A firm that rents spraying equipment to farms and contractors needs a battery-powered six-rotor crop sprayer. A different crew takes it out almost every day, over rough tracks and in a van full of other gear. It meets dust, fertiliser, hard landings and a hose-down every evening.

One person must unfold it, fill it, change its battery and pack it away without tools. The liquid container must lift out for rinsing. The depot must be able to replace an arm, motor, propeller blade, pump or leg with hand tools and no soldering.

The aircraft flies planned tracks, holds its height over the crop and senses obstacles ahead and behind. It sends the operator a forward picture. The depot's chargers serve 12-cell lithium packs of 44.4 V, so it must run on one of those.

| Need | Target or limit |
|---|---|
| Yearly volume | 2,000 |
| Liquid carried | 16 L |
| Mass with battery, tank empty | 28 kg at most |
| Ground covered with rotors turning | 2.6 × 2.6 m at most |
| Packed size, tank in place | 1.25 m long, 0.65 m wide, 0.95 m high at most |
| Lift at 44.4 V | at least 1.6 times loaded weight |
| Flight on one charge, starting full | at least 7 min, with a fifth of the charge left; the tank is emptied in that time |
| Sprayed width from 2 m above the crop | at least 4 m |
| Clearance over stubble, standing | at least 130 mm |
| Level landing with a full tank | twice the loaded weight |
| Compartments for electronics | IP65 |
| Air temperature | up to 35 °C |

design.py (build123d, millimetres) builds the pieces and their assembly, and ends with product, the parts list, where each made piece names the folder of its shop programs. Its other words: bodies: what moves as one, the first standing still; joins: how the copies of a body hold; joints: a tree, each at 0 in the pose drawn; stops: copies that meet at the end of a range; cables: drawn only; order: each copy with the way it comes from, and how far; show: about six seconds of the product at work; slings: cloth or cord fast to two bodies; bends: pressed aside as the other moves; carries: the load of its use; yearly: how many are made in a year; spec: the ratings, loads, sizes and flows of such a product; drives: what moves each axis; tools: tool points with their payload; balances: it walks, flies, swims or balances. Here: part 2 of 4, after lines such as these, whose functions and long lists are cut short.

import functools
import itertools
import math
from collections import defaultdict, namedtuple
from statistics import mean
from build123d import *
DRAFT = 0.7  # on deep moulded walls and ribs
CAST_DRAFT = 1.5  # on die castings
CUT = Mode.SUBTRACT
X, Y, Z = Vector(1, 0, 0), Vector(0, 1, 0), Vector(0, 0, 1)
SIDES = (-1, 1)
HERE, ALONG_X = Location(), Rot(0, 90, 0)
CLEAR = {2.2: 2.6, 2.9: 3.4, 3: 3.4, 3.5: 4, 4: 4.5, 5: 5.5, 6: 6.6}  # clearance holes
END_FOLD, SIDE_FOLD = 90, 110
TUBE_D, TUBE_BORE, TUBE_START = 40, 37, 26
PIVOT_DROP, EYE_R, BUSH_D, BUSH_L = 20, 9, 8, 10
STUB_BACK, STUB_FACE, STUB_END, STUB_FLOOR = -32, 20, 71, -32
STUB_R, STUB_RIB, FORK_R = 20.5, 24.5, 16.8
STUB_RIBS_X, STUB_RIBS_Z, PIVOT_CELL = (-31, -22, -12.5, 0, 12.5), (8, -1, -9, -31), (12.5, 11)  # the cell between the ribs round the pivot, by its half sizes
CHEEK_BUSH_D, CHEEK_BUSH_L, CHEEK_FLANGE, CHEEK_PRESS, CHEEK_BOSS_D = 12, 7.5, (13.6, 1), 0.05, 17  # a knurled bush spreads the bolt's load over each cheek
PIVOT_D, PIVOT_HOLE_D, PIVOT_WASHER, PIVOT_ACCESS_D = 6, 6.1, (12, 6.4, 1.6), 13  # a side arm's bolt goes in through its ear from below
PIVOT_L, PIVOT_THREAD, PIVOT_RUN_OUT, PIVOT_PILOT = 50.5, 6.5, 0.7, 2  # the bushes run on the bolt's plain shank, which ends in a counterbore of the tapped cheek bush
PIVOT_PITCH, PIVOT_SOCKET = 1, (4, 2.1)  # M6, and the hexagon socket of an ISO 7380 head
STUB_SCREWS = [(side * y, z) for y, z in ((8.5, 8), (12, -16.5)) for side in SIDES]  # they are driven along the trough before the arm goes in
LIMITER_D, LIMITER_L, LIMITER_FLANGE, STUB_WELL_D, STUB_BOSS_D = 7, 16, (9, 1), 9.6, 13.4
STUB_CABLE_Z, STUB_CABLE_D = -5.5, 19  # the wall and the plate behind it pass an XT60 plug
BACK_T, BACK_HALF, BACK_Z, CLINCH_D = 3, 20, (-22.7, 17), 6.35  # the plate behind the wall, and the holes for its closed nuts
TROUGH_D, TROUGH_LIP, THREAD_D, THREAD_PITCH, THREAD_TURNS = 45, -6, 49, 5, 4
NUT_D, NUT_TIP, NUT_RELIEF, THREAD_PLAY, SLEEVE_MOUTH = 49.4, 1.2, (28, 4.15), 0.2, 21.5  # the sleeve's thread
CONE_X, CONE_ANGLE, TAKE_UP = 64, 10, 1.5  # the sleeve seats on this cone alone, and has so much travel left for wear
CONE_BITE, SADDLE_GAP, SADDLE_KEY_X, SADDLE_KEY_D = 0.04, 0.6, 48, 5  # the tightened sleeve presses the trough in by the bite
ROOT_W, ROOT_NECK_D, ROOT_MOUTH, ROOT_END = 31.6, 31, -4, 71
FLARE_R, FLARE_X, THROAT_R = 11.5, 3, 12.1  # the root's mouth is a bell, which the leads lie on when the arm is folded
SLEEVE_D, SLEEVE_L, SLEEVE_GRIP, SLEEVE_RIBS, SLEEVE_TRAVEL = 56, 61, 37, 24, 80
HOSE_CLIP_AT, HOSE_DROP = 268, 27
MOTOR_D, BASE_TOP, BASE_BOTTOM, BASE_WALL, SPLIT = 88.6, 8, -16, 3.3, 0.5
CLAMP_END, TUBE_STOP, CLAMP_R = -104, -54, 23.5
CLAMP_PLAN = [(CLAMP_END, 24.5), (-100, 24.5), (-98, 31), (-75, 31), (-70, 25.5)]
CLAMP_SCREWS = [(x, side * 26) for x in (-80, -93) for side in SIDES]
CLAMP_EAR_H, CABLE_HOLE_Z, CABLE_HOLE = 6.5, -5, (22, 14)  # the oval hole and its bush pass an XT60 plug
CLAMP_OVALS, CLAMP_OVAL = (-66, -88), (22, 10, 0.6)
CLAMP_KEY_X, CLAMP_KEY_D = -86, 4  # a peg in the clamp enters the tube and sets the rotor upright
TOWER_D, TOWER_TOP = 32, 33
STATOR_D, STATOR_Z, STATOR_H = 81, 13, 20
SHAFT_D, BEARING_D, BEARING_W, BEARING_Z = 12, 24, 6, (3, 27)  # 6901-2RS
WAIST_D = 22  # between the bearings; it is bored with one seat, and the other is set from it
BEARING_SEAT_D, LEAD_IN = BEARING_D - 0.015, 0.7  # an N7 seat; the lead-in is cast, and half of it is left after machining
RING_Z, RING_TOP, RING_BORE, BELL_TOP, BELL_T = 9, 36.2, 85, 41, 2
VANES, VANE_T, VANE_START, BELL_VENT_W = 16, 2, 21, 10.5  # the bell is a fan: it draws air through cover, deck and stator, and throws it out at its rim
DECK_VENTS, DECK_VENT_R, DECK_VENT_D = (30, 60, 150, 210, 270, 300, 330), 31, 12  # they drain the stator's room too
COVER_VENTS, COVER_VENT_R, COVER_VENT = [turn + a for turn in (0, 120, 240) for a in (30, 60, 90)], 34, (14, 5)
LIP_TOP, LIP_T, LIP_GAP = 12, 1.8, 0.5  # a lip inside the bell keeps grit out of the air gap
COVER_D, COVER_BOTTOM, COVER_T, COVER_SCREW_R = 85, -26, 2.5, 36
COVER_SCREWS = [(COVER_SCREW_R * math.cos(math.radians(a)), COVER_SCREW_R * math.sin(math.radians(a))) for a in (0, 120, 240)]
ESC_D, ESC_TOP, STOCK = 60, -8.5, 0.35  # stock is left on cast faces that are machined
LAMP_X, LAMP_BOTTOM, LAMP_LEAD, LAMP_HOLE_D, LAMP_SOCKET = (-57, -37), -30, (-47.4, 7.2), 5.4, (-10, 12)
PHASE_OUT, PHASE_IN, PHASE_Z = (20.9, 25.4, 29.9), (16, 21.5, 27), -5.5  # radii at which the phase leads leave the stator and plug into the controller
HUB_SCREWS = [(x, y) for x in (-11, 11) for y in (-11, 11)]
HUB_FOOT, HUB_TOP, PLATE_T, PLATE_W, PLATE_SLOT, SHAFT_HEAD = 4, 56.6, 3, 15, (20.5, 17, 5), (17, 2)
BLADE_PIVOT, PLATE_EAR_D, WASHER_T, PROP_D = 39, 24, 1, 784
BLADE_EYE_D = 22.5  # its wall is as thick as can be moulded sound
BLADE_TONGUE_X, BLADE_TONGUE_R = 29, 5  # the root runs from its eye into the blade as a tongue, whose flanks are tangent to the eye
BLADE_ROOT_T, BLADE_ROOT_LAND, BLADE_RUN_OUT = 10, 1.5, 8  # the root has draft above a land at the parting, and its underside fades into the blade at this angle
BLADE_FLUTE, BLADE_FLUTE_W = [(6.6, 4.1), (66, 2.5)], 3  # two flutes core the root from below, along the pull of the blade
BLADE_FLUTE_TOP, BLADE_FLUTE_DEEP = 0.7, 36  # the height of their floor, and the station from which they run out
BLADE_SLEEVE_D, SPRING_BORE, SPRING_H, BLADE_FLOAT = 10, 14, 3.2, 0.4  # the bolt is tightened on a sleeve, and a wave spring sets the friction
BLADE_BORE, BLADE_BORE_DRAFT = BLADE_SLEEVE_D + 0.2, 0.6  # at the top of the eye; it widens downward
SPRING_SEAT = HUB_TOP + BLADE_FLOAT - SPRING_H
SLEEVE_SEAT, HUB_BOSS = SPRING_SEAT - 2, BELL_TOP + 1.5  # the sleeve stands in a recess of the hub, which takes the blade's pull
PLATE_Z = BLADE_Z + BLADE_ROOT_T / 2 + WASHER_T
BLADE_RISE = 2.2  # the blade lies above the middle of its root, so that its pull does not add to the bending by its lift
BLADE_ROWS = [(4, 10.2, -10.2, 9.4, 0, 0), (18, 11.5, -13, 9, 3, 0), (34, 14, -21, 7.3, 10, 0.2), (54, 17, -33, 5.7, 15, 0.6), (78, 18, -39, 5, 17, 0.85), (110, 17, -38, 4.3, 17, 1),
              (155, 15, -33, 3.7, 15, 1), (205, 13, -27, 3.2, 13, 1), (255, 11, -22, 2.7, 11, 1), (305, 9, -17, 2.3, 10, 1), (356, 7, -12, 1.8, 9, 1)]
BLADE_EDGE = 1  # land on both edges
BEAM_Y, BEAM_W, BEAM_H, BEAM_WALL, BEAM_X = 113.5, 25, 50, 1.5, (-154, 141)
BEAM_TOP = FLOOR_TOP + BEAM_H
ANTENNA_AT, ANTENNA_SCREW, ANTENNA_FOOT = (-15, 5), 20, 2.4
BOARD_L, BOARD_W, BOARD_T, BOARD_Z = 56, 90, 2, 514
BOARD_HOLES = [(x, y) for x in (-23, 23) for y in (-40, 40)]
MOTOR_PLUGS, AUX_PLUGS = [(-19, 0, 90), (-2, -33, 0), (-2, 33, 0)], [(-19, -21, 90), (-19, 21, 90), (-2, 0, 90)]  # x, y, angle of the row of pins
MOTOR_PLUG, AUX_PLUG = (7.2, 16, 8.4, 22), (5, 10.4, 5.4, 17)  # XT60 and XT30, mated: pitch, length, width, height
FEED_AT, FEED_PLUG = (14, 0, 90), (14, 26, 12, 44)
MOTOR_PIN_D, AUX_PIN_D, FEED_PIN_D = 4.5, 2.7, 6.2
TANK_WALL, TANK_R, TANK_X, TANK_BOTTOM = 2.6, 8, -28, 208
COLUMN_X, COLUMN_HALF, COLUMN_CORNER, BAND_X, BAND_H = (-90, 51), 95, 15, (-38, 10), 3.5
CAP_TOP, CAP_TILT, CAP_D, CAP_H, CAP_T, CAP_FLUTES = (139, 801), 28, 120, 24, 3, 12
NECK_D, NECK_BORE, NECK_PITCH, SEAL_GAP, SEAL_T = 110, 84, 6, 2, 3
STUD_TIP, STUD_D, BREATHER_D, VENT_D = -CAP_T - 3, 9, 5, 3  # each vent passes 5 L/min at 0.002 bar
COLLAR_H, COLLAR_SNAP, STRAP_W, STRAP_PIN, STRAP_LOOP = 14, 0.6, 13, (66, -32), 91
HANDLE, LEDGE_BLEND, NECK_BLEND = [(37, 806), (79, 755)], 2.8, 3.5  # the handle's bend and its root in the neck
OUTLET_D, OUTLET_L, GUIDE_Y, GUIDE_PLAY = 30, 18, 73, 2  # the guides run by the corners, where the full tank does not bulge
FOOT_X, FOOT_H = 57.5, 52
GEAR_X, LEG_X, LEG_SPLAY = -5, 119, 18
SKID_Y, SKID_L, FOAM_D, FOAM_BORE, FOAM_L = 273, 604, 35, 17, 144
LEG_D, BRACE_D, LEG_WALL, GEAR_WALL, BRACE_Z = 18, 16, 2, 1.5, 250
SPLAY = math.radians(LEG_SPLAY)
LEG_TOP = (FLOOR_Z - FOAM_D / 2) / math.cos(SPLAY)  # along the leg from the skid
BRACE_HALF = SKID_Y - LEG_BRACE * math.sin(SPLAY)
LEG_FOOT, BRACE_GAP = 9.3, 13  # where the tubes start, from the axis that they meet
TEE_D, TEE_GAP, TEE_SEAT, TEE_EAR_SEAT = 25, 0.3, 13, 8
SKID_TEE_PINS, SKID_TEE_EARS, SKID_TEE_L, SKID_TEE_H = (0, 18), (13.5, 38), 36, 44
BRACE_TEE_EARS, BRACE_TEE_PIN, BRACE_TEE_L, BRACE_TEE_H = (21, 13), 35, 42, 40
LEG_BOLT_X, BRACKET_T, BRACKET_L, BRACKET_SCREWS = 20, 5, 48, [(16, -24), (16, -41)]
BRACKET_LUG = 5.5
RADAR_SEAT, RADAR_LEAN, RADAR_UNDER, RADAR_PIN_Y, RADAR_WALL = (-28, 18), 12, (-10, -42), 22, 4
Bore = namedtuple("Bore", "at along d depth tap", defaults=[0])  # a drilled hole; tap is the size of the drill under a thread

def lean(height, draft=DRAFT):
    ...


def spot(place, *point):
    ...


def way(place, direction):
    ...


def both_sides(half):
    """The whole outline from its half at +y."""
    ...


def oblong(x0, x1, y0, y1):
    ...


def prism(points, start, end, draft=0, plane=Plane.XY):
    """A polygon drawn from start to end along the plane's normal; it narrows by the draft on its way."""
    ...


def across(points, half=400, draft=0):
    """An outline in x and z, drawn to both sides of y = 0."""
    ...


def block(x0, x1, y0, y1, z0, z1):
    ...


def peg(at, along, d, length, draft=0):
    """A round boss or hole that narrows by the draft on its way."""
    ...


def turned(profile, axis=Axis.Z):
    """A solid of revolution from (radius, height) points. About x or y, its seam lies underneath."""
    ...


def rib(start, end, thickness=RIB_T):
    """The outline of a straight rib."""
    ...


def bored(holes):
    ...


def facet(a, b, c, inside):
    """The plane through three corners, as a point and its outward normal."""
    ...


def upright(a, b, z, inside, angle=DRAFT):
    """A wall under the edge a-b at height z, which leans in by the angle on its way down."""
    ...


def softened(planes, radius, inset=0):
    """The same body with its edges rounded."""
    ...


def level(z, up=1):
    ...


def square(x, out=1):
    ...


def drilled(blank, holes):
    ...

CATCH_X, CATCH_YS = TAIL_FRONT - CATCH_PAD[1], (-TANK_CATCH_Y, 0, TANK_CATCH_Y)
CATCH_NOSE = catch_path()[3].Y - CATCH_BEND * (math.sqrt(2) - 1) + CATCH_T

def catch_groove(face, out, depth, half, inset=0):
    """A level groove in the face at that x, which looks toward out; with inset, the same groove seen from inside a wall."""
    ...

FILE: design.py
def plug_pins(plug, pitch):
    x, y, angle = plug
    return [(x + side * pitch / 2 * math.cos(math.radians(angle)), y + side * pitch / 2 * math.sin(math.radians(angle))) for side in SIDES]


def make_power_board():
    with BuildPart() as board:
        with BuildSketch():
            RectangleRounded(BOARD_L, BOARD_W, 4)
            with Locations(BOARD_HOLES):
                Circle(1.6, mode=CUT)
            for plugs, kind, d in ((MOTOR_PLUGS, MOTOR_PLUG, MOTOR_PIN_D), (AUX_PLUGS, AUX_PLUG, AUX_PIN_D), ([FEED_AT], FEED_PLUG, FEED_PIN_D)):
                with Locations([at for plug in plugs for at in plug_pins(plug, kind[0])]):
                    Circle(d / 2, mode=CUT)
        extrude(amount=BOARD_T)
    return board.part


# ---------------------------------------------------------------- Folding arms


def arch(r, low, x, flare=0):
    """A section across x that is round on top and has straight sides down to low."""
    angle = math.radians(flare)
    y, z, foot = r * math.cos(angle), r * math.sin(angle), r / math.cos(angle) + lean(-low, flare)
    with BuildSketch(Plane.YZ.offset(x)) as section:
        with BuildLine():
            ThreePointArc((y, z), (0, r), (-y, z))
            Polyline((-y, z), (-foot, low), (foot, low), (y, z))
        make_face()
    return section.sketch


def stop_line(fold):
    """The wall that the root's heel meets when the arm is folded, from below to above."""
    turn = math.radians(fold + DRAFT)
    touch = Vector(0, -PIVOT_DROP) - Vector(math.sin(turn), math.cos(turn)) * (EYE_R + 0.15)
    run = Vector(math.cos(turn), -math.sin(turn))
    return [tuple(touch + run * 50)[:2], tuple(touch + run * 2.6)[:2], (0.4 - EYE_R, 30)]


def beyond_seat():
    """All that lies outboard of the seat where the root's collar meets the stub. Thrust bears on that seat and pulls on the pivot."""
    return across([(STUB_FACE + 0.1, -70), (STUB_FACE + 1.3, 30), (90, 30), (90, -70)], 30, CAST_DRAFT)


def cone_r(x):
    """Radius of the cone on the trough and the saddle, and in the sleeve."""
    return TROUGH_D / 2 - lean(x - CONE_X, CONE_ANGLE)


def fork_room(fold):
    """Where the root and the tube lie and swing."""
    wall = stop_line(fold)
    with BuildPart() as narrow:
        extrude(arch(FORK_R, -60, -40, DRAFT), amount=70, dir=X)
        add(across([*wall, (90, 30), (90, wall[0][1])]), mode=Mode.INTERSECT)
    with BuildPart() as wide:
        extrude(arch(TUBE_D / 2, -60, STUB_FACE - 5, DRAFT), amount=70, dir=X)
        add(beyond_seat(), mode=Mode.INTERSECT)
    return [narrow.part, wide.part]


def stub_pocket(fold):
    """The hollow behind the stop wall, with the hole for the leads."""
    wall = [(x - 3.2, z) for x, z in stop_line(fold)]
    with BuildPart() as pocket:
        extrude(arch(FORK_R + 0.3, STUB_FLOOR + 3, STUB_BACK - 1), amount=25, dir=X, taper=DRAFT)
        add(across([*wall, (-60, 30), (-60, wall[0][1])]), mode=Mode.INTERSECT)
        add([peg((STUB_BACK - 1, y, z), X, STUB_BOSS_D, 25, -DRAFT) for y, z in STUB_SCREWS], mode=CUT)
    return [pocket.part, peg((STUB_BACK, 0, STUB_CABLE_Z), X, STUB_CABLE_D + 0.6, 24, DRAFT)]


STUB_SCREW_SEAT = STUB_BACK + LIMITER_L


def stub_wells(reach=10):
    """The wells in the stop wall for the screws' heads, and under them the holes for the limiters."""
    floor = STUB_SCREW_SEAT - LIMITER_FLANGE[1]
    return [peg((floor, y, z), X, STUB_WELL_D, reach) for y, z in STUB_SCREWS] + [peg((floor, y, z), -X, LIMITER_D, floor - STUB_BACK) for y, z in STUB_SCREWS]


def pivot_stars():
    """The boss for each cheek bush, in a star of ribs."""
    (half, high), reach = PIVOT_CELL, STUB_RIB + 1
    spokes = [rib((-half, -z - PIVOT_DROP), (half, z - PIVOT_DROP), 2.8) for z in (-high, 0, high)]
    return [*(across(spoke, reach, DRAFT) for spoke in spokes), *(peg((0, 0, -PIVOT_DROP), Y * side, CHEEK_BOSS_D + 2 * lean(reach), reach, DRAFT) for side in SIDES)]


STUB_SIDE = [(STUB_BACK, STUB_FLOOR), (12, STUB_FLOOR), (STUB_FACE - 0.6, -26), (STUB_FACE - 0.2, TROUGH_LIP), (STUB_FACE + 1, TROUGH_LIP), (STUB_FACE + 1, 30), (STUB_BACK, 30)]


def thread_turn(inner, outer, tip, start, angle):
    """Part of a right-hand turn about z, from the angle start: flanks of 30 degrees, and tip wide at the outer radius."""
    z, base = THREAD_PITCH * start / 360, tip / 2 + lean(outer - inner, 30)
    with BuildPart() as turn:
        with BuildLine() as path:
            Helix(THREAD_PITCH, THREAD_PITCH * angle / 360, outer)
        with BuildSketch(Plane.XZ):
            Polygon((inner, -base), (outer, -tip / 2), (outer, tip / 2), (inner, base), align=None)
        sweep(path=path.wire(), is_frenet=True)
    return Pos(0, 0, z) * Rot(0, 0, start) * turn.part

def make_stub(fold):
    """The fork that an arm pivots in, and the half-open trough that the sleeve screws on."""
    root, crest = TROUGH_D / 2, THREAD_D / 2
    ridge = ALONG_X * thread_turn(root - 0.4, crest, NUT_TIP + lean(NUT_D - THREAD_D, 30) - 2 * THREAD_PLAY, 60, 240)
    hoops = [oblong(x - 1.4, x + 1.4, -40, 30) for x in STUB_RIBS_X] + [oblong(STUB_FACE - 3.5, STUB_FACE + 0.2, -40, 30)]
    with BuildPart() as trough:
        add(turned([(0, STUB_FACE - 2), (root, STUB_FACE - 2), (root, CONE_X + lean(CONE_BITE, 90 - CONE_ANGLE)), (cone_r(STUB_END) + CONE_BITE, STUB_END), (0, STUB_END + 2)], Axis.X))
        add([Pos(SLEEVE_MOUTH - THREAD_PLAY + (k + 1) * THREAD_PITCH, 0, 0) * ridge for k in range(THREAD_TURNS)])
        add(across(oblong(0, 80, TROUGH_LIP, 30), 30, DRAFT), mode=Mode.INTERSECT)
    with BuildPart() as stub:
        add([across(side, STUB_RIB + 0.5, DRAFT) for side in hoops])
        add([across(oblong(-40, STUB_FACE - 2, z - 1.4, z + 1.4), STUB_RIB - (0.4 if z < 0 else 2.2), DRAFT) for z in STUB_RIBS_Z])
        add(pivot_stars())
        extrude(arch(STUB_RIB, -45, -45), amount=70, dir=X, mode=Mode.INTERSECT)
        extrude(arch(STUB_R, -45, -45), amount=45 + STUB_FACE - 2, dir=X)
        add(across(STUB_SIDE), mode=Mode.INTERSECT)
        add(trough.part)
        add([*fork_room(fold), *stub_pocket(fold)], mode=CUT)
        add([*stub_wells(), peg((0, -30, -PIVOT_DROP), Y, CHEEK_BUSH_D - CHEEK_PRESS, 60)], mode=CUT)
        add([peg((0, side * (STUB_RIB - CHEEK_FLANGE[1]), -PIVOT_DROP), Y * side, CHEEK_FLANGE[0] + 0.2, 3, -2) for side in SIDES], mode=CUT)
        if fold == SIDE_FOLD:
            add(peg((ANTENNA_AT[0], -30, -ANTENNA_AT[1]), Y, 4.5, 60), mode=CUT)
    return stub.part


def make_end_stub():
    return make_stub(END_FOLD)


def make_side_stub():
    return make_stub(SIDE_FOLD)


def cheek_bush_profile():
    """Radius and depth under the flange's face, from the small end."""
    r, (flange, t) = CHEEK_BUSH_D / 2, CHEEK_FLANGE
    return [(r - 0.4, -CHEEK_BUSH_L), (r, 0.7 - CHEEK_BUSH_L), (r, -t), (flange / 2, -t), (flange / 2, 0)]


def make_cheek_bush(bore):
    """It is pressed into a cheek from outside until its flange is flush; its knurl keeps it from turning."""
    with BuildPart() as bush:
        with BuildSketch(Plane.XZ):
            Polygon((bore / 2, -CHEEK_BUSH_L), *cheek_bush_profile(), (bore / 2, 0), align=None)
        revolve(axis=Axis.Z)
    return bush.part


def make_plain_cheek_bush():
    return make_cheek_bush(PIVOT_HOLE_D)


def make_tapped_cheek_bush():
    return drilled(make_cheek_bush(PIVOT_D), [Bore((0, 0, -CHEEK_BUSH_L), Z, PIVOT_HOLE_D, PIVOT_PILOT)])


PIVOT_BLANK_D = PIVOT_D - 0.65 * PIVOT_PITCH  # the thread is rolled from this size


def pivot_bolt_head():
    """The dome of the button head in radius and height, from its rim to its crown."""
    width, height = SCREW_HEADS["ISO7380"][PIVOT_D]
    return Edge.make_three_point_arc((width / 2, 0.5), (4.2, 2.1), (2.6, height))


def pivot_bolt_shank(thread_d=PIVOT_D):
    """Radius and height, from the tip to the rim of the head, which bears at z = 0."""
    r, blank, end = PIVOT_D / 2, PIVOT_BLANK_D / 2, PIVOT_THREAD - PIVOT_L
    tip = [(blank - 0.3, -PIVOT_L), (blank, 0.5 - PIVOT_L), (thread_d / 2, 0.5 - PIVOT_L), (thread_d / 2, end), (blank, end)]
    return [*dict.fromkeys(tip), (r, end + PIVOT_RUN_OUT), (r, -0.2), (r + 0.2, 0), (pivot_bolt_head().start_point().X, 0)]


def make_pivot_bolt():
    dome, (flats, depth) = pivot_bolt_head(), PIVOT_SOCKET
    rim, crown = dome @ 0, dome @ 1
    with BuildPart() as bolt:
        with BuildSketch(Plane.XZ):
            with BuildLine():
                Polyline(crown, (0, crown.Y), (0, -PIVOT_L), *pivot_bolt_shank(), rim)
                ThreePointArc(rim, dome @ 0.5, crown)
            make_face()
        revolve(axis=Axis.Z)
        with BuildSketch(Plane.XY.offset(crown.Y)):
            RegularPolygon(flats / 2, 6, major_radius=False)
        extrude(amount=-depth, mode=CUT)
    return bolt.part


def make_backing_plate():
    """It spreads the pull of a stub's screws over the housing's wall; x and y are the stub's y and z."""
    with BuildPart() as plate:
        with BuildSketch():
            with Locations((0, sum(BACK_Z) / 2)):
                RectangleRounded(2 * BACK_HALF, BACK_Z[1] - BACK_Z[0], 5)
            with Locations(STUB_SCREWS):
                Circle(CLINCH_D / 2, mode=CUT)
            with Locations((0, STUB_CABLE_Z)):
                Circle(STUB_CABLE_D / 2, mode=CUT)
        extrude(amount=BACK_T)
    return plate.part


def root_core():
    """The way for the leads through the root."""
    return turned([(0, FLARE_X), (THROAT_R, FLARE_X), (12.6, TUBE_START - 1), (15, TUBE_START + 3), (16.1, ROOT_END + 1), (0, ROOT_END + 1)], Axis.X)


def root_flare():
    """The bell mouth, which runs on over the eye."""
    rim, clear = THROAT_R + FLARE_R, -EYE_R - 2
    with BuildPart() as flare:
        with BuildSketch(Plane.XZ):
            with BuildLine():
                RadiusArc((FLARE_X, -THROAT_R), (FLARE_X - FLARE_R, -rim), -FLARE_R)
                Polyline((FLARE_X - FLARE_R, -rim), (clear, -rim), (clear, 0), (FLARE_X, 0), (FLARE_X, -THROAT_R))
            make_face()
        revolve(axis=Axis.X)
    return flare.part


def root_casting():
    neck, spigot = ROOT_NECK_D / 2, TUBE_BORE / 2 - 0.1
    rings = [(r, x + dx) for x in (4, 10, 16) for r, dx in ((neck, -1.3), (neck + 1, -0.7), (neck + 1, 0.7), (neck, 1.3))]
    collar = turned([(0, STUB_FACE), (TUBE_D / 2 - 0.2, STUB_FACE), (TUBE_D / 2 - 0.2, TUBE_START - 0.1), (spigot - 1, TUBE_START), (0, TUBE_START)], Axis.X)
    sole = -PIVOT_DROP - EYE_R
    with BuildPart() as root:
        add(turned([(0, ROOT_MOUTH - 1), (neck, ROOT_MOUTH + 0.4), *rings, (neck, TUBE_START - 2), (spigot, TUBE_START - 2), (spigot, ROOT_END - 1.5), (spigot - 0.6, ROOT_END), (0, ROOT_END)], Axis.X))
        add(collar.intersect(beyond_seat()))
        add([peg((0, 0, -PIVOT_DROP), Y * side, 2 * EYE_R, ROOT_W / 2, CAST_DRAFT) for side in SIDES])
        add(across([(0, sole), (12, sole), (13.5, sole + 3.5), (5, sole + 7), (0, sole + 7)], ROOT_W / 2 - 0.6, CAST_DRAFT))  # the heel, which the folded arm rests on
        add(across([(2, sole + 1), (12, sole + 1), (22, -18), (22, -13.5), (2, -13.5)], 2.5, 2))
        add([root_core(), root_flare()], mode=CUT)
        add([peg((0, 0, -PIVOT_DROP), Y * side, 6.2, ROOT_W, -CAST_DRAFT) for side in SIDES], mode=CUT)
    return root.part


def root_holes():
    return [Bore((0, -ROOT_W / 2, -PIVOT_DROP), Y, BUSH_D, ROOT_W)]


def root_key_hole():
    return [Bore((SADDLE_KEY_X, 0, -TUBE_BORE / 2), Z, SADDLE_KEY_D + 0.1, 4)]


def make_root():
    return drilled(root_casting(), root_holes() + root_key_hole())


def make_saddle():
    """It makes the trough up to a full round under the tube, so that the sleeve's cone squeezes both on it. Its peg keys the tube to the root."""
    bore, r = TUBE_D / 2 + 0.03, TROUGH_D / 2
    with BuildPart() as saddle:
        add(turned([(bore, TUBE_START), (r, TUBE_START + 0.1), (r, CONE_X), (cone_r(STUB_END), STUB_END - 0.05), (bore, STUB_END)], Axis.X))
        split(bisect_by=Plane.XY.offset(TROUGH_LIP - SADDLE_GAP), keep=Keep.BOTTOM)
        add(peg((SADDLE_KEY_X, 0, -bore - 0.5), Z, SADDLE_KEY_D, 4.7, 0.5))
    return saddle.part


def tube_length(arm):
    return arm.reach + TUBE_STOP - TUBE_START


def make_tube(d, bore, length):
    with BuildPart() as tube:
        with BuildSketch():
            Circle(d / 2)
            Circle(bore / 2, mode=CUT)
        extrude(amount=length)
    return tube.part


def make_arm_tube(arm):
    """One hole takes the saddle's peg, and one the motor's; x points to the side that the arm folds to."""
    with BuildPart() as tube:
        add(make_tube(TUBE_D, TUBE_BORE, tube_length(arm)))
        add(peg((0, 0, SADDLE_KEY_X - TUBE_START), X, SADDLE_KEY_D + 0.1, TUBE_D), mode=CUT)
        with Locations((0, 0, arm.reach + CLAMP_KEY_X - TUBE_START)):
            Cylinder(CLAMP_KEY_D / 2 + 0.1, 2 * TUBE_D, rotation=(90, 0, 0) if arm.roll else (0, 90, 0), mode=CUT)
    return tube.part


SLEEVE_SHOULDER = STUB_END + TAKE_UP - SLEEVE_MOUTH


def sleeve_moulding():
    """Its mouth is at z = 0."""
    r, tube, trough = SLEEVE_D / 2, TUBE_D / 2, TROUGH_D / 2
    outside = [(r, 0), (r - 0.1, 5), (r - 1, 5.5), (r - 1.4, SLEEVE_GRIP), (r - 2.6, SLEEVE_SHOULDER + 1), (tube + 3.3, SLEEVE_L)]
    inside = [(tube + 0.2, SLEEVE_L), (tube + 0.3, SLEEVE_SHOULDER), *((cone_r(x), x - SLEEVE_MOUTH) for x in (STUB_END + TAKE_UP, CONE_X - 1)), (trough + 0.62, 1.8), (NUT_D / 2 + 0.3, 0)]
    with BuildPart() as sleeve:
        with BuildSketch(Plane.XZ):
            Polygon(*outside, *inside, align=None)
        revolve(axis=Axis.Z)
        with PolarLocations(0, SLEEVE_RIBS, 180 / SLEEVE_RIBS):
            add(prism(oblong(r - 2.4, r - 0.2, -1.9, 1.9), 4, SLEEVE_GRIP - 1, 0.6))
    return sleeve.part


def make_sleeve():
    start, width = NUT_RELIEF
    groove = thread_turn(TROUGH_D / 2, NUT_D / 2, NUT_TIP, 0, 360)
    with BuildPart() as sleeve:
        add(sleeve_moulding())
        add(peg((0, 0, start), Z, NUT_D + 0.2, width), mode=CUT)  # the thread is cut and needs a relief
        for k in range(-1, math.ceil(start / THREAD_PITCH)):
            add(Pos(0, 0, k * THREAD_PITCH) * groove, mode=CUT)
    return sleeve.part


def make_hose_clip():
    with BuildPart() as clip:
        with BuildSketch():
            Circle(TUBE_D / 2 + 3)
            with Locations((0, -HOSE_DROP)):
                Circle(7.2)
                Circle(4, mode=CUT)
            Circle(TUBE_D / 2 - 0.5, mode=CUT)
        extrude(amount=3)
    return clip.part


# ---------------------------------------------------------------- Motors and propellers


def half_round(r, x0, x1, up):
    """Half a cylinder along x, above or below the clamp's split, with drafted ends."""
    ends = prism(oblong(x0, x1, -r - 5, r + 5), up * SPLIT, up * (r + 5), CAST_DRAFT)
    return peg((x0 - 2, 0, 0), X, 2 * r, x1 - x0 + 4).intersect(ends).solid()


def tube_seat(up):
    return peg((CLAMP_END - 2, 0, 0), X, TUBE_D, 60).intersect(prism(oblong(-120, TUBE_STOP + lean(20, 2), -30, 30), 0, up * 25, 2)).solid()


def cable_core(start=TUBE_STOP + 4, length=14, draft=2):
    """The way for the leads from the tube into the base."""
    with BuildPart() as core:
        with BuildSketch(Plane.YZ.offset(start)), Locations((0, CABLE_HOLE_Z)):
            SlotOverall(*(size + 0.6 for size in CABLE_HOLE))
        extrude(amount=length, taper=draft)
    return core.part


@functools.cache
def base_casting():
    r, deck = MOTOR_D / 2, BASE_TOP - 3.5
    room = r - BASE_WALL - 0.4
    seat, waist, low, high = BEARING_D / 2 - STOCK, WAIST_D / 2 - 0.5, BEARING_Z[0] + BEARING_W - STOCK, BEARING_Z[1] + STOCK
    tower, mouth, lip = TOWER_D / 2 + STOCK, BEARING_Z[0] - 0.4, RING_BORE / 2 - LIP_GAP
    outside = [(0, BASE_BOTTOM), (r - lean(-BASE_BOTTOM, CAST_DRAFT), BASE_BOTTOM), (r, -SPLIT), (r - 0.2, BASE_TOP - 0.6), (r - 0.8, BASE_TOP),
               (lip, BASE_TOP), (lip - 0.15, LIP_TOP), (lip - LIP_T + 0.25, LIP_TOP), (lip - LIP_T, BASE_TOP),
               (tower + 1.6, BASE_TOP), (tower + lean(24, CAST_DRAFT), BASE_TOP + 1), (tower, TOWER_TOP - LEAD_IN), (tower - LEAD_IN, TOWER_TOP), (0, TOWER_TOP)]
    inside = [(0, BASE_BOTTOM), (room, BASE_BOTTOM), (room - 0.6, deck - 1), (room - 1.6, deck), (tower + 0.6, deck), (tower, mouth), (seat + LEAD_IN, mouth), (seat, mouth + LEAD_IN), (seat - 0.2, low),
              (waist + 0.3, low), (waist, (low + high) / 2), (waist + 0.3, high), (seat - 0.2, high), (seat, TOWER_TOP - LEAD_IN), (seat + LEAD_IN, TOWER_TOP), (0, TOWER_TOP)]
    with BuildPart() as hollow:
        add(turned(inside))
        add([peg((*at, BASE_BOTTOM), Z, 6.4, 22, -CAST_DRAFT) for at in COVER_SCREWS], mode=CUT)
        with PolarLocations(0, len(COVER_SCREWS)):
            add([prism(oblong(COVER_SCREW_R, r, -1.6, 1.6), BASE_BOTTOM, deck + 1, -CAST_DRAFT), prism(oblong(tower - 1, r, -1.2, 1.2), 1, deck + 1, -3)], mode=CUT)
    with BuildPart() as passage:
        add(peg((TUBE_STOP - 1, 0, 0), X, TUBE_BORE - 2, 20))
        add([peg((0, 0, 20), -Z, MOTOR_D - 1, 40, -CAST_DRAFT), block(-80, 0, -30, 30, -30, BASE_BOTTOM + 3.3)], mode=CUT)
    with BuildPart() as base:
        add(turned(outside))
        add([half_round(CLAMP_R, CLAMP_END, TUBE_STOP + 4, -1), half_round(CLAMP_R - 0.5, TUBE_STOP, -30, -1).split(Plane.XY.offset(BASE_BOTTOM))])
        add(prism(both_sides([*CLAMP_PLAN, (-54, 25.5), (-42, 27), (-28, 33)]), -SPLIT, -SPLIT - CLAMP_EAR_H, CAST_DRAFT))
        add([hollow.part, tube_seat(-1), passage.part, cable_core()], mode=CUT)
        add(peg((CLAMP_KEY_X, 0, -TUBE_D / 2 - 0.5), Z, CLAMP_KEY_D + 0.05, 3, CAST_DRAFT))
        add([prism(oblong(-3, 3, PHASE_OUT[0] - 2.7, PHASE_OUT[-1] + 2.7), BASE_TOP + 1, deck - 1, 3), peg((*LAMP_LEAD, BASE_BOTTOM - 1), Z, LAMP_HOLE_D, 6, 3)], mode=CUT)
        add([peg((X * DECK_VENT_R).rotate(Axis.Z, angle) + Z * BASE_TOP, -Z, DECK_VENT_D, BASE_TOP - deck, 3) for angle in DECK_VENTS], mode=CUT)
    return base.part


def clamp_threads():
    return [Bore((x, y, -SPLIT), -Z, 4, CLAMP_EAR_H, 3.3) for x, y in CLAMP_SCREWS]


def cover_threads():
    return [Bore((x, y, BASE_BOTTOM), Z, 3, 8, 2.5) for x, y in COVER_SCREWS]


def make_motor_base():
    with BuildPart() as base:
        add(base_casting())
        with BuildSketch(Plane.XY.offset(STATOR_Z)):  # the stator's seat
            Circle(TOWER_D)
            Circle(TOWER_D / 2, mode=CUT)
        extrude(amount=STATOR_H, mode=CUT)
        add([peg((0, 0, BEARING_Z[0] + BEARING_W), -Z, BEARING_SEAT_D, BEARING_W + 1), peg((0, 0, BEARING_Z[1]), Z, BEARING_SEAT_D, BEARING_W + 1)], mode=CUT)  # for 6901 bearings
        add([peg((0, 0, BEARING_Z[0]), Z, WAIST_D, TOWER_TOP), *bored(clamp_threads() + cover_threads())], mode=CUT)
    return base.part


def make_clamp_cap():
    with BuildPart() as passage:
        add(peg((TUBE_STOP - 1, 0, 0), X, TUBE_BORE - 2, 20))
        add(peg((0, 0, 0), Z, MOTOR_D + 7, 30, -CAST_DRAFT), mode=CUT)
        split(bisect_by=Plane.XY)
    with BuildPart() as ovals:
        with BuildSketch(Plane.XY.offset(SPLIT + CLAMP_EAR_H)), Locations([(x, 0) for x in CLAMP_OVALS]):
            SlotOverall(*CLAMP_OVAL[:2], rotation=90)
        extrude(amount=CLAMP_R)
        add(peg((CLAMP_END, 0, 0), X, 2 * (CLAMP_R - CLAMP_OVAL[2]), 60), mode=CUT)
    with BuildPart() as cap:
        add([half_round(CLAMP_R, CLAMP_END, -36, 1), prism(both_sides(CLAMP_PLAN), SPLIT, SPLIT + CLAMP_EAR_H, CAST_DRAFT)])
        add([tube_seat(1), passage.part, ovals.part, peg((0, 0, 0), Z, MOTOR_D + 1.6, 30, -CAST_DRAFT)], mode=CUT)
        add([peg((x, y, 0), Z, CLEAR[4] - 0.1, 8, -CAST_DRAFT) for x, y in CLAMP_SCREWS], mode=CUT)
        add([peg((x, y, SPLIT + CLAMP_EAR_H), Z, 7.6, 15, -CAST_DRAFT) for x, y in CLAMP_SCREWS], mode=CUT)
    return cap.part


def make_motor_cover():
    """The lid of the base, and the heat sink of the speed controller."""
    top, r, floor = MOTOR_D / 2 - lean(-BASE_BOTTOM, CAST_DRAFT), COVER_D / 2, COVER_BOTTOM + COVER_T
    with BuildPart() as cover:
        with BuildSketch(Plane.XZ):
            Polygon((0, COVER_BOTTOM), (r - 3.2, COVER_BOTTOM), (r, COVER_BOTTOM + 4.5), (top - 0.06, BASE_BOTTOM - 2), (top, BASE_BOTTOM), (top - 3, BASE_BOTTOM), (r - 2.6, floor + 3), (r - 4.8, floor), (0, floor), align=None)
        revolve(axis=Axis.Z)
        add([peg((*at, BASE_BOTTOM), -Z, 7.4, BASE_BOTTOM - floor + 1, -CAST_DRAFT) for at in COVER_SCREWS])
        with PolarLocations(0, len(COVER_SCREWS)):
            add(prism(oblong(COVER_SCREW_R, r - 1.4, -2.2, 2.2), BASE_BOTTOM, floor + 1, -CAST_DRAFT))
        add([peg((*at, COVER_BOTTOM), Z, CLEAR[3] - 0.1, 11, -1) for at in COVER_SCREWS], mode=CUT)
        with BuildSketch(Plane.XY.offset(floor)), Locations([Rot(0, 0, angle) * Pos(COVER_VENT_R, 0) for angle in COVER_VENTS]):
            SlotOverall(*COVER_VENT, rotation=90)
        extrude(amount=-COVER_T, taper=3, mode=CUT)
    return cover.part


BELL_CEILING, BELL_SPIGOT, BELL_BOSS = BELL_TOP - BELL_T, RING_TOP - 2, TOWER_TOP + 1


def bell_casting():
    """A disc on a crown of posts, which carry the magnet ring; a vane runs in from each post."""
    r, spigot, middle = MOTOR_D / 2, RING_BORE / 2 + STOCK, BELL_CEILING - 1
    with BuildPart() as bell:
        with BuildSketch(Plane.XZ):
            Polygon((5.2, BELL_TOP - 1.2), (6.4, BELL_TOP), (r - 1.2, BELL_TOP), (r - 0.05, BELL_TOP - 1), (r, BELL_CEILING), (r - 0.1, RING_TOP), (spigot + 0.1, RING_TOP), (spigot, BELL_SPIGOT + LEAD_IN),
                    (spigot - LEAD_IN, BELL_SPIGOT), (spigot - 2.6, BELL_SPIGOT), (spigot - 3, BELL_CEILING), (VANE_START + 2, BELL_CEILING), (VANE_START - 1, middle),
                    (9.6, middle), (9.2, BELL_BOSS), (7.8, BELL_BOSS), (7.7, TOWER_TOP), (5.5, TOWER_TOP), align=None)
        revolve(axis=Axis.Z)
        add([peg((*at, BELL_CEILING), -Z, 8.4, BELL_CEILING - BELL_BOSS, 2) for at in HUB_SCREWS])
        with PolarLocations(0, VANES, 180 / VANES):
            add(prism(oblong(spigot - 5, r + 2, -BELL_VENT_W / 2, BELL_VENT_W / 2), BELL_CEILING, BELL_SPIGOT - 1, -3), mode=CUT)
        with PolarLocations(0, VANES):
            add(prism(oblong(VANE_START, spigot - 1.5, -VANE_T / 2 - 0.2, VANE_T / 2 + 0.2), BELL_CEILING + 0.5, RING_TOP, 3))
        with PolarLocations(0, len(HUB_SCREWS), 45):
            add(prism(oblong(8, VANE_START + 2, -1.5, 1.5), BELL_CEILING + 0.5, RING_TOP - 0.2, 3))
    return bell.part


def bell_threads():
    return [Bore((x, y, BELL_BOSS), Z, 4, BELL_TOP - BELL_BOSS, 3.3) for x, y in HUB_SCREWS]


BELL_SPIGOT_D = RING_BORE - 0.06


def make_bell_cap():
    with BuildPart() as bell:
        add(bell_casting())
        with BuildSketch(Plane.XY.offset(RING_TOP)):
            Circle(MOTOR_D)
            Circle(BELL_SPIGOT_D / 2, mode=CUT)
        extrude(amount=-5, mode=CUT)
        add([peg((0, 0, TOWER_TOP - 1), Z, SHAFT_D, 10), *bored(bell_threads())], mode=CUT)
    return bell.part


SHAFT_SEAT_D = SHAFT_D - 0.02  # it slides into the inner rings, with a retaining compound that lets go when warm
SHAFT_END, SHAFT_PRESS, GROOVE_D, GROOVE_W, GROOVE_TOP = 0, 0.03, 11.5, 1.1, BEARING_Z[0] - 0.05  # groove for a DIN 471 circlip 12 x 1


def shaft_profile():
    """Radius and height, from the lower end to the head."""
    r, seat, (head_d, head_h) = SHAFT_SEAT_D / 2, (SHAFT_D + SHAFT_PRESS) / 2, SHAFT_HEAD
    return [(r - 0.5, SHAFT_END), (r, SHAFT_END + 0.5), (r, TOWER_TOP + 0.5), (seat, TOWER_TOP + 1), (seat, BELL_TOP), (head_d / 2, BELL_TOP), (head_d / 2, BELL_TOP + head_h)]


def make_motor_shaft():
    profile = shaft_profile()
    with BuildPart() as shaft:
        with BuildSketch(Plane.XZ):
            Polygon((0, SHAFT_END), *profile, (0, profile[-1][1]), align=None)
            with Locations((GROOVE_D / 2, GROOVE_TOP)):
                Rectangle(2, GROOVE_W, align=(Align.MIN, Align.MAX), mode=CUT)
        revolve(axis=Axis.Z)
    return shaft.part


HUB_PARTING = BELL_TOP + HUB_FOOT


def hub_casting():
    with BuildPart() as hub:
        with BuildSketch(Plane.XY.offset(HUB_PARTING)):
            Circle(13)
            for angle in (45, -45):
                SlotCenterToCenter(2 * math.hypot(*HUB_SCREWS[0]), 9.5, rotation=angle)
        extrude(amount=-HUB_FOOT, taper=CAST_DRAFT)
        add(prism(oblong(-BLADE_PIVOT, BLADE_PIVOT, -6.7, 6.7), HUB_PARTING, HUB_TOP - 1, CAST_DRAFT))
        add([peg((side * BLADE_PIVOT, 0, HUB_PARTING), Z, 18, HUB_TOP - HUB_PARTING, CAST_DRAFT) for side in SIDES])
        add([peg((side * BLADE_PIVOT, 0, HUB_PARTING), -Z, 13, HUB_PARTING - HUB_BOSS, 3) for side in SIDES])
        add(peg((0, 0, HUB_PARTING), Z, 12, PLATE_Z - HUB_PARTING, CAST_DRAFT))
        add([prism(oblong(*sorted((side * 7.5, side * 29.5)), -3.9, 3.9), HUB_TOP, HUB_PARTING + 2.5, 2.5) for side in SIDES], mode=CUT)
        add([peg((0, 0, BELL_TOP), Z, SHAFT_HEAD[0] + 0.3, SHAFT_HEAD[1] + 0.2, 2), peg((0, 0, BELL_TOP), Z, 7, 12.5, 2.5), peg((0, 0, PLATE_Z), -Z, 2.9, 7, CAST_DRAFT)], mode=CUT)
        add([peg((side * BLADE_PIVOT, 0, SPRING_SEAT), Z, SPRING_BORE, SPRING_H, -2) for side in SIDES], mode=CUT)
        add([peg((side * BLADE_PIVOT, 0, SLEEVE_SEAT), Z, BLADE_SLEEVE_D + 0.04, 3, -1) for side in SIDES], mode=CUT)
        add([peg((side * BLADE_PIVOT, 0, SLEEVE_SEAT), -Z, 4.4, SLEEVE_SEAT - HUB_PARTING - 1, CAST_DRAFT) for side in SIDES], mode=CUT)
        add([peg((*at, HUB_PARTING), -Z, CLEAR[4] - 0.1, HUB_FOOT, -2) for at in HUB_SCREWS], mode=CUT)
    return hub.part


def hub_holes():
    return [Bore((0, 0, PLATE_Z), -Z, 4, 8, 3.3), *(Bore((side * BLADE_PIVOT, 0, SLEEVE_SEAT), -Z, 6, round(SLEEVE_SEAT - HUB_BOSS + 2, 1), 5) for side in SIDES)]


def make_hub():
    return drilled(hub_casting(), hub_holes())


PLATE_HOLES = [(-BLADE_PIVOT, 6.2), (0, 4.3), (BLADE_PIVOT, 6.2)]


def make_top_plate():
    at, length, width = PLATE_SLOT
    with BuildPart() as plate:
        with BuildSketch() as blank:
            Rectangle(2 * BLADE_PIVOT, PLATE_W)
            Circle(9.3)
            with GridLocations(2 * BLADE_PIVOT, 0, 2, 1):
                Circle(PLATE_EAR_D / 2)
            fillet(blank.vertices().filter_by(lambda v: abs(abs(v.Y) - PLATE_W / 2) < 0.01), 4)
            with GridLocations(2 * at, 0, 2, 1):
                SlotOverall(length, width, mode=CUT)
            for x, d in PLATE_HOLES:
                with Locations((x, 0)):
                    Circle(d / 2, mode=CUT)
        extrude(amount=PLATE_T)
    return plate.part


def blade_rows(count=27):
    """The blade's rows at even steps, on fair curves through the given ones."""
    stations = [row[0] for row in BLADE_ROWS]
    curves = [Edge.make_spline([(row[0], row[k]) for row in BLADE_ROWS], parameters=stations) for k in range(1, 6)]
    steps = [stations[0] + (stations[-1] - stations[0]) * k / (count - 1) for k in range(count)]
    return [(x, *(curve.geom_adaptor().Value(x).Y() for curve in curves)) for x in steps]


def blade_chord(row, hand):
    """The middles of a section's leading and trailing edge."""
    x, leading, trailing, thickness, pitch, share = row
    return [Vector(x, hand * y, share * BLADE_RISE + lean(y, pitch) - (thickness - BLADE_EDGE) / 2) for y in (leading, trailing)]


def blade_section(row, hand):
    """An aerofoil with a flat underside."""
    front, back = blade_chord(row, hand)
    land, crown = Z * (BLADE_EDGE / 2), row[3] - BLADE_EDGE
    back_line = [front + (back - front) * along + land + Z * (crown * high) for along, high in ((0, 0), (0.1, 0.62), (0.32, 1), (0.65, 0.68), (1, 0))]
    underside = [back + land, back - land, front - land, front + land]
    return Wire([Edge.make_spline(back_line, parameters=[0, 0.12, 0.34, 0.66, 1]), *(Edge.make_line(a, b) for a, b in zip(underside, underside[1:]))])


def blade_flutes():
    """Drafted slots with a round inner end, whose floor slopes out through the underside."""
    (x0, y0), (x1, y1) = BLADE_FLUTE
    bottom = -BLADE_ROOT_T / 2 - 1
    with BuildPart() as flutes:
        with BuildSketch(Plane.XY.offset(bottom)):
            for side in SIDES:
                SlotCenterPoint(((x0 + x1) / 2, side * (y0 + y1) / 2), (x1, side * y1), BLADE_FLUTE_W)
        extrude(amount=BLADE_FLUTE_TOP - bottom, taper=2)
        add(across([(0, bottom), (x1, bottom), (BLADE_FLUTE_DEEP, BLADE_FLUTE_TOP), (0, BLADE_FLUTE_TOP)], BLADE_EYE_D), mode=Mode.INTERSECT)
    return flutes.part

def make_blade(hand):
    """Its pivot is the z axis; hand 1 turns anticlockwise, seen from above."""
    eye, bottom = BLADE_EYE_D / 2, -BLADE_ROOT_T / 2
    flank, end = math.asin((eye - BLADE_TONGUE_R) / BLADE_TONGUE_X), BLADE_TONGUE_X + 2 * BLADE_TONGUE_R
    a, b, c, d = both_sides([(x + r * math.sin(flank), r * math.cos(flank)) for x, r in ((0, eye), (BLADE_TONGUE_X, BLADE_TONGUE_R))])
    with BuildPart() as blade:
        with BuildSketch(Plane.XY.offset(bottom + BLADE_ROOT_LAND)) as root:
            with BuildLine():
                ThreePointArc(a, (-eye, 0), d)
                Line(d, c)
                ThreePointArc(c, (BLADE_TONGUE_X + BLADE_TONGUE_R, 0), b)
                Line(b, a)
            make_face()
        extrude(amount=BLADE_ROOT_T - BLADE_ROOT_LAND, taper=DRAFT)
        extrude(root.sketch, amount=-BLADE_ROOT_LAND)
        add(across([(eye, bottom), (end, bottom - 1), (end, bottom + lean(end - eye, BLADE_RUN_OUT))], eye), mode=CUT)
        add(Solid.make_loft([blade_section(row, hand) for row in blade_rows()]))
        with BuildSketch(Plane.XY.offset(-20)):
            with Locations((PROP_D / 2 - BLADE_PIVOT - 9, -2.5 * hand)):
                Rectangle(30, 40, align=(Align.MIN, Align.CENTER))
                Ellipse(9, 12, mode=CUT)
        extrude(amount=40, mode=CUT)
        add([blade_flutes(), peg((0, 0, -bottom), -Z, BLADE_BORE, BLADE_ROOT_T, -BLADE_BORE_DRAFT)], mode=CUT)
    return blade.part


def make_ccw_blade():
    return make_blade(1)


def make_cw_blade():
    return make_blade(-1)


# ---------------------------------------------------------------- Tank


def neck_place(side):
    """The middle of a cap's top; y points outward."""
    return Pos(TANK_X, side * CAP_TOP[0], CAP_TOP[1]) * Rot(0, 0, 90 - side * 90) * Rot(-CAP_TILT, 0, 0)


NECK_TOP, NECK_SHOULDER = -CAP_T - SEAL_GAP, -CAP_H - 0.3 - COLLAR_H
COLUMN_MIDDLE = sum(COLUMN_X) / 2


def shoulder_planes():
    inside, (front, rear) = (TANK_X, 0, 650), COLUMN_X
    peak, eave, belt, nose, cheek, temple = (-119, 0, 767), (TANK_X, 144, 717), (TANK_X, 151, 600), (-169, 0, 703), (-157, 76, 686), (-88, 143, 717)
    corners = [(peak, (0, 0, peak[2]), eave), (eave, (0, *eave[1:]), belt), (nose, cheek, peak), (cheek, temple, (-120, 48, 750)), (cheek, temple, (-90, 136, 580)),
               ((front, 0, 575), (front, 50, 575), (-154, 0, 675)), ((0, 112, BEAM_TOP), (TANK_X, 112, BEAM_TOP), (TANK_X, 151, 592)),
               ((rear, 130, 600), (rear - 18, 151, 600), (rear, 123, 717)), ((rear, 0, 755), (rear - 14, 0, 767), (rear, 144, 705))]
    return [*(facet(*three, inside) for three in corners), level(BEAM_TOP, -1), square(rear)]


def column_planes(x, half, corner):
    inside = (sum(x) / 2, 0)
    plan = [(x[0], 0), (x[0], half - corner), (x[0] + corner, half), (x[1] - corner, half), (x[1], half - corner), (x[1], 0)]
    return [*(upright(a, b, BEAM_TOP, inside, 0) for a, b in zip(plan, plan[1:])), level(TANK_BOTTOM, -1), level(BEAM_TOP + 60)]


def handle(inset=0):
    with BuildPart() as bail:
        with BuildLine(Plane.YZ.offset(TANK_X)) as path:
            FilletPolyline(*((-y, z) for y, z in reversed(HANDLE)), *HANDLE, radius=22)
        with BuildSketch(Plane(origin=path.wire() @ 0, x_dir=X, z_dir=path.wire() % 0)):
            RectangleRounded(28 - 2 * inset, 22 - 2 * inset, TANK_R - inset)
        sweep(path=path.wire())
    return bail.part


def creases(body, low, high):
    """The inside corners of a body that are about square, between two heights."""
    normals = defaultdict(list)
    for face in body.faces():
        for edge in face.edges().filter_by_position(Axis.Z, low, high):
            normals[edge].append(face.normal_at(edge @ 0.5))
    return [edge for edge, pair in normals.items() if pair[0].get_angle(pair[-1]) > 60 and body.is_inside(edge @ 0.5 + (pair[0] - pair[-1]) * 0.2)]


@functools.cache
def tank_body(inset=0):
    """The outside of the tank; with inset, the room in it."""
    r, spout = NECK_D / 2 - inset, OUTLET_D / 2 - inset
    groove = [(r, inset / 2 + 0.05 - CAP_H), (r - COLLAR_SNAP, -CAP_H), (r - COLLAR_SNAP, NECK_SHOULDER - inset / 4), (r + 1, NECK_SHOULDER - inset / 4 - 3.2)]  # for the collar
    neck = turned([(0, NECK_TOP - inset), (r - 1, NECK_TOP - inset), (r, NECK_TOP - inset - 1), *groove, (r + 1, -100), (0, -100)])
    band = [(BAND_X[0] - 22, COLUMN_HALF - 10), (BAND_X[0], COLUMN_HALF + BAND_H), (BAND_X[1], COLUMN_HALF + BAND_H), (BAND_X[1] + 22, COLUMN_HALF - 10)]  # stands proud
    band_planes = [*(upright(a, b, BEAM_TOP, (TANK_X, 0), 0) for a, b in zip(band, band[1:])), square(band[0][0], -1), square(band[-1][0]), level(TANK_BOTTOM + 1, -1), level(BEAM_TOP + 30)]
    with BuildPart() as body:
        add([softened(shoulder_planes(), TANK_R, inset), softened(column_planes(COLUMN_X, COLUMN_HALF, COLUMN_CORNER), TANK_R, inset), softened(band_planes, TANK_R, inset)])
        add([handle(inset), *(neck_place(side) * neck for side in SIDES)])
        with Locations((TANK_X, 0, TANK_BOTTOM)):
            add(turned([(0, -OUTLET_L - inset), (spout, -OUTLET_L - inset), (spout, inset / 2 - 4), (spout + 10, inset / 2 + 6), (0, inset / 2 + 6)]))
        fillet(creases(body.part, BEAM_TOP - 1, BEAM_TOP + 10), LEDGE_BLEND + inset)
        fillet([edge for edge in creases(body.part, 700, 790) if not edge.is_closed], NECK_BLEND + inset)
        add(catch_groove(COLUMN_X[1], 1, COLUMN_X[1] - CATCH_X + CATCH_NOSE, COLUMN_HALF, inset), mode=CUT)
    return body.part


def tank_holes():
    return [Bore(spot(neck_place(side), 0, 0, NECK_TOP), way(neck_place(side), -Z), NECK_BORE, TANK_WALL + 2) for side in SIDES]


def make_tank():
    with BuildPart() as tank:
        add(tank_body())
        add(tank_body(TANK_WALL), mode=CUT)
        add(bored(tank_holes()), mode=CUT)
    return tank.part


def make_cap():
    """Its top is at z = 0; the thread is moulded on an unscrewing core."""
    r, thread = CAP_D / 2, NECK_D / 2
    with BuildPart() as cap:
        with BuildSketch(Plane.XZ):
            Polygon((STUD_D / 2, 0), (r - 2.5, 0), (r - 0.4, -2), (r, -CAP_H), (thread + 1, -CAP_H), (thread + 0.2, 0.8 - CAP_H), (thread, -CAP_T), (STUD_D / 2, -CAP_T), align=None)
        revolve(axis=Axis.Z)
        with PolarLocations(r + 18, CAP_FLUTES, 180 / CAP_FLUTES):
            add(peg((0, 0, -CAP_H), Z, 40, CAP_H, -1), mode=CUT)
        with BuildSketch() as dishes:
            Circle(48)
            Circle(22, mode=CUT)
            with PolarLocations(30, 3, 90):
                Rectangle(60, 20, mode=CUT)
            fillet(dishes.vertices(), 3)
        extrude(amount=-1, mode=CUT)
    return cap.part


def make_cap_seal():
    return make_tube(NECK_D + 0.3, NECK_BORE + 8, SEAL_T)


def collar_moulding():
    top, r, bore = -CAP_H - 0.3, NECK_D / 2 + 2.8, NECK_D / 2 - COLLAR_SNAP + 0.12
    with BuildPart() as collar:
        with BuildSketch(Plane.XZ):
            Polygon((bore, top), (r + 0.5, top), (r + 0.4, top - 2.8), (r - 0.3, top - 3.2), (r - 0.5, NECK_SHOULDER), (bore + 0.7, NECK_SHOULDER), (bore + 0.14, NECK_SHOULDER + 1.4), align=None)
        revolve(axis=Axis.Z)
        add([prism(oblong(*sorted((side * (STRAP_W / 2 + 0.3), side * 10.2)), NECK_D / 2 + 0.3, STRAP_PIN[0] + 4.5), top, NECK_SHOULDER + 1, DRAFT) for side in SIDES])
    return collar.part


def collar_holes():
    return [Bore((-10.2, *STRAP_PIN), X, 2.9, 20.4)]


def make_collar():
    return drilled(collar_moulding(), collar_holes())


def make_strap():
    """It keeps the cap on the collar, with a loop of slack to unscrew it; the cap turns on its stud, which seals the hole and holds the breather."""
    y, z = STRAP_PIN
    t, stud = 2.6, STUD_D / 2 + 0.1
    low = z - t / 2
    bend = STRAP_LOOP - (t - low) / 2
    with BuildPart() as strap:
        with BuildSketch(Plane.YZ):
            with BuildLine():
                Polyline((bend, 0), (0, 0), (0, t), (bend, t))
                TangentArc((bend, t), (bend, low), tangent=X)
                Polyline((bend, low), (y, low), (y, low + t), (bend, low + t))
                TangentArc((bend, low + t), (bend, 0), tangent=X)
            make_face()
            with Locations((y, z)):
                Circle(4.6)
                Circle(1.55, mode=CUT)
        extrude(amount=STRAP_W / 2, both=True)
        with BuildSketch(Plane.XZ):
            Polygon((0, STUD_TIP), (stud - 0.6, STUD_TIP), (stud + 0.8, -CAP_T - 0.8), (stud + 0.8, -CAP_T - 0.1), (stud, -CAP_T - 0.1), (stud, 0), (17, 0), (17, 3), (14, 3.4), (13, 5.4), (0, 6), align=None)
        revolve(axis=Axis.Z)
        add([peg((0, 0, STUD_TIP), Z, BREATHER_D, 4.5), peg((0, 0, STUD_TIP), Z, VENT_D, 20)], mode=CUT)
    return strap.part


FOOT_T = 4


def make_tank_foot():
    """It is welded under one end of the tank at z = 0, so that the wall stays whole; x points away from the tank's middle."""
    half, inner, outer = 86, -18, 8
    with BuildPart() as foot:
        add([prism(oblong(inner, outer, *sorted((side * (half - 4), side * half))), 0, -FOOT_H, DRAFT) for side in SIDES])
        add(prism(oblong(outer - 3.4, outer, -half, half), 0, -FOOT_H, DRAFT))
        add(prism(oblong(inner, outer, -half, half), 0, -FOOT_T, DRAFT))
        add(prism(both_sides([(-FOOT_T - 5, 62), (-FOOT_H - 1, 76)]), 0, 20, plane=Plane(origin=(0, 0, 0), x_dir=Z, z_dir=-X)).moved(Pos(15, 0, 0)), mode=CUT)
        add(across([(inner + 4, -FOOT_H), (outer + 1, -FOOT_H + 20), (outer + 1, -FOOT_H)]), mode=CUT)
    return foot.part


# ---------------------------------------------------------------- Landing gear


def leg_place(end, side):
    """Where a leg meets its skid; z runs up the leg and y points outward."""
    return Pos(GEAR_X + end * LEG_X, side * SKID_Y, FOAM_D / 2) * Rot(0, 0, 90 - side * 90) * Rot(LEG_SPLAY, 0, 0)


LEVEL = Plane(origin=(0, 0, 0), x_dir=X, z_dir=(0, math.sin(SPLAY), math.cos(SPLAY)))  # the horizontal, as a leg sees it


def leg_holes():
    return [Bore((0, LEG_D / 2, SKID_TEE_PINS[1]), -Y, CLEAR[3], LEG_D)]


def make_leg():
    with BuildPart() as leg:
        with BuildSketch(Plane.XY.offset(LEG_FOOT)):
            Circle(LEG_D / 2)
            Circle(LEG_D / 2 - LEG_WALL, mode=CUT)
        extrude(amount=LEG_TOP + 5)
        split(bisect_by=Plane(origin=(0, 0, LEG_TOP), z_dir=LEVEL.z_dir), keep=Keep.BOTTOM)
        add(bored(leg_holes()), mode=CUT)
    return leg.part


def cross_tube(d, wall, half, holes):
    with BuildPart() as tube:
        with BuildSketch(Plane.YZ):
            Circle(d / 2)
            Circle(d / 2 - wall, mode=CUT)
        extrude(amount=half, both=True)
        add(bored(holes), mode=CUT)
    return tube.part


def skid_holes():
    return [Bore((end * LEG_X, LEG_D / 2, 0), -Y, CLEAR[3], LEG_D) for end in SIDES]


def make_skid():
    return cross_tube(LEG_D, LEG_WALL, SKID_L / 2, skid_holes())


def brace_holes():
    return [Bore((side * x, BRACE_D / 2, 0), -Y, d, BRACE_D) for side in SIDES for x, d in ((BRACE_HALF - BRACE_TEE_PIN, CLEAR[3]), (RADAR_PIN_Y, CLEAR[3.5]))]


def make_brace():
    return cross_tube(BRACE_D, GEAR_WALL, BRACE_HALF - BRACE_GAP, brace_holes())


def make_skid_sleeve():
    return make_tube(FOAM_D, FOAM_BORE, FOAM_L)


def tee_half(runs, pins, ears, up=1):
    """Half a clamp that lies on z = 0. runs: (start, end, tube) of each socket; pins: screws through the tubes; ears: screws beside them."""
    gap = TEE_GAP / 2
    with BuildPart() as half:
        for start, end, d in runs:
            along = (Vector(end) - Vector(start)).normalized()
            shell = peg(Vector(start) - along, along, d + TEE_D - LEG_D, (Vector(end) - Vector(start)).length + 2)
            add(shell.intersect(prism(rib(start, end, 2 * TEE_D), up * gap, up * TEE_SEAT, 1)))
        add([peg((*at, up * gap), Z * up, 8.6, seat - gap, 1) for places, seat in ((pins, TEE_SEAT), (ears, TEE_EAR_SEAT)) for at in places])
        for start, end, d in runs:
            along = (Vector(end) - Vector(start)).normalized()
            add(peg(Vector(start) - along * 0.5, along, d, (Vector(end) - Vector(start)).length + 2), mode=CUT)
        add([peg((*at, 0), Z * up, CLEAR[3], TEE_SEAT) for at in pins + ears], mode=CUT)
        add([peg((*at, up * TEE_EAR_SEAT), Z * up, 8.4, 6, -2) for at in ears], mode=CUT)
    return half.part


SKID_TEE_RUNS = [((-SKID_TEE_L / 2, 0), (SKID_TEE_L / 2, 0), LEG_D), ((0, 1), (0, SKID_TEE_H), LEG_D)]
SKID_TEE_SCREWS = [(0, y) for y in SKID_TEE_PINS], [(side * SKID_TEE_EARS[0], SKID_TEE_EARS[1]) for side in SIDES]


def make_skid_tee():
    return tee_half(SKID_TEE_RUNS, *SKID_TEE_SCREWS)


def along_brace(along, beside=0):
    """A point in a brace tee, whose y runs up the leg and whose x points inward."""
    return along * math.cos(SPLAY) - beside * math.sin(SPLAY), along * math.sin(SPLAY) + beside * math.cos(SPLAY)


BRACE_TEE_RUNS = [((0, -BRACE_TEE_H / 2), (0, BRACE_TEE_H / 2), LEG_D), (along_brace(1), along_brace(BRACE_TEE_L), BRACE_D)]
BRACE_TEE_SCREWS = [along_brace(BRACE_TEE_PIN)], [along_brace(BRACE_TEE_EARS[0], side * BRACE_TEE_EARS[1]) for side in SIDES]


def make_brace_tee(up):
    with BuildPart() as half:
        add(tee_half(BRACE_TEE_RUNS, *BRACE_TEE_SCREWS, up))
        add(peg((0, 0, 0), -X, 3, TEE_D), mode=CUT)
    return half.part


def make_left_brace_tee():
    return make_brace_tee(1)


def make_right_brace_tee():
    return make_brace_tee(-1)


def bracket_core():
    return peg((0, 0, 10), -Z, LEG_D - 0.3, BRACKET_L + 11, 0.6)


def bracket_moulding():
    """Its origin is the top of the leg, which runs along -z; the plate lies against the housing's floor."""
    r = TEE_D / 2
    with BuildPart() as plate:
        with BuildSketch(Plane.XY.offset(10)):
            with Locations((0, -1)):
                RectangleRounded(2 * LEG_BOLT_X + 16, 29, 6)
        extrude(amount=-25, taper=1)
        split(bisect_by=LEVEL.offset(-BRACKET_T))
    with BuildPart() as bracket:
        add([plate.part, peg((0, 0, 10), -Z, TEE_D + 1, BRACKET_L + 10, 0.6)])
        add(prism(oblong(-BRACKET_LUG - 0.6, BRACKET_LUG + 0.6, r - 3, BRACKET_SCREWS[0][0] + 5.2), -4, -BRACKET_L, 0.6))
        split(bisect_by=LEVEL, keep=Keep.BOTTOM)
        add([bracket_core(), prism(oblong(-1.3, 1.3, 0, 30), -BRACKET_L, -3, 0.6).split(LEVEL.offset(-BRACKET_T), Keep.BOTTOM)], mode=CUT)
    return bracket.part


def bracket_holes():
    bolts = [Bore(LEVEL.from_local_coords((side * LEG_BOLT_X, BEAM_Y - (SKID_Y - LEG_TOP * math.sin(SPLAY)), 0)), -LEVEL.z_dir, CLEAR[4], BRACKET_T) for side in SIDES]
    return [Bore((0, 0, -BRACKET_L), Z, LEG_D, BRACKET_L + 4), *bolts, *(Bore((BRACKET_LUG + 0.6, y, z), -X, CLEAR[3], 2 * BRACKET_LUG + 1.2) for y, z in BRACKET_SCREWS)]


def make_leg_bracket():
    return drilled(bracket_moulding(), bracket_holes())


RADAR_FACES = [Location(Plane(origin=(RADAR_SEAT[0], 0, RADAR_SEAT[1]), x_dir=(lean(1, RADAR_LEAN), 0, 1), z_dir=(-1, 0, lean(1, RADAR_LEAN)))),
               Location(Plane(origin=(RADAR_UNDER[0], 0, RADAR_UNDER[1]), x_dir=(-1, 0, lean(1, 1)), z_dir=(-lean(1, 1), 0, -1)))]
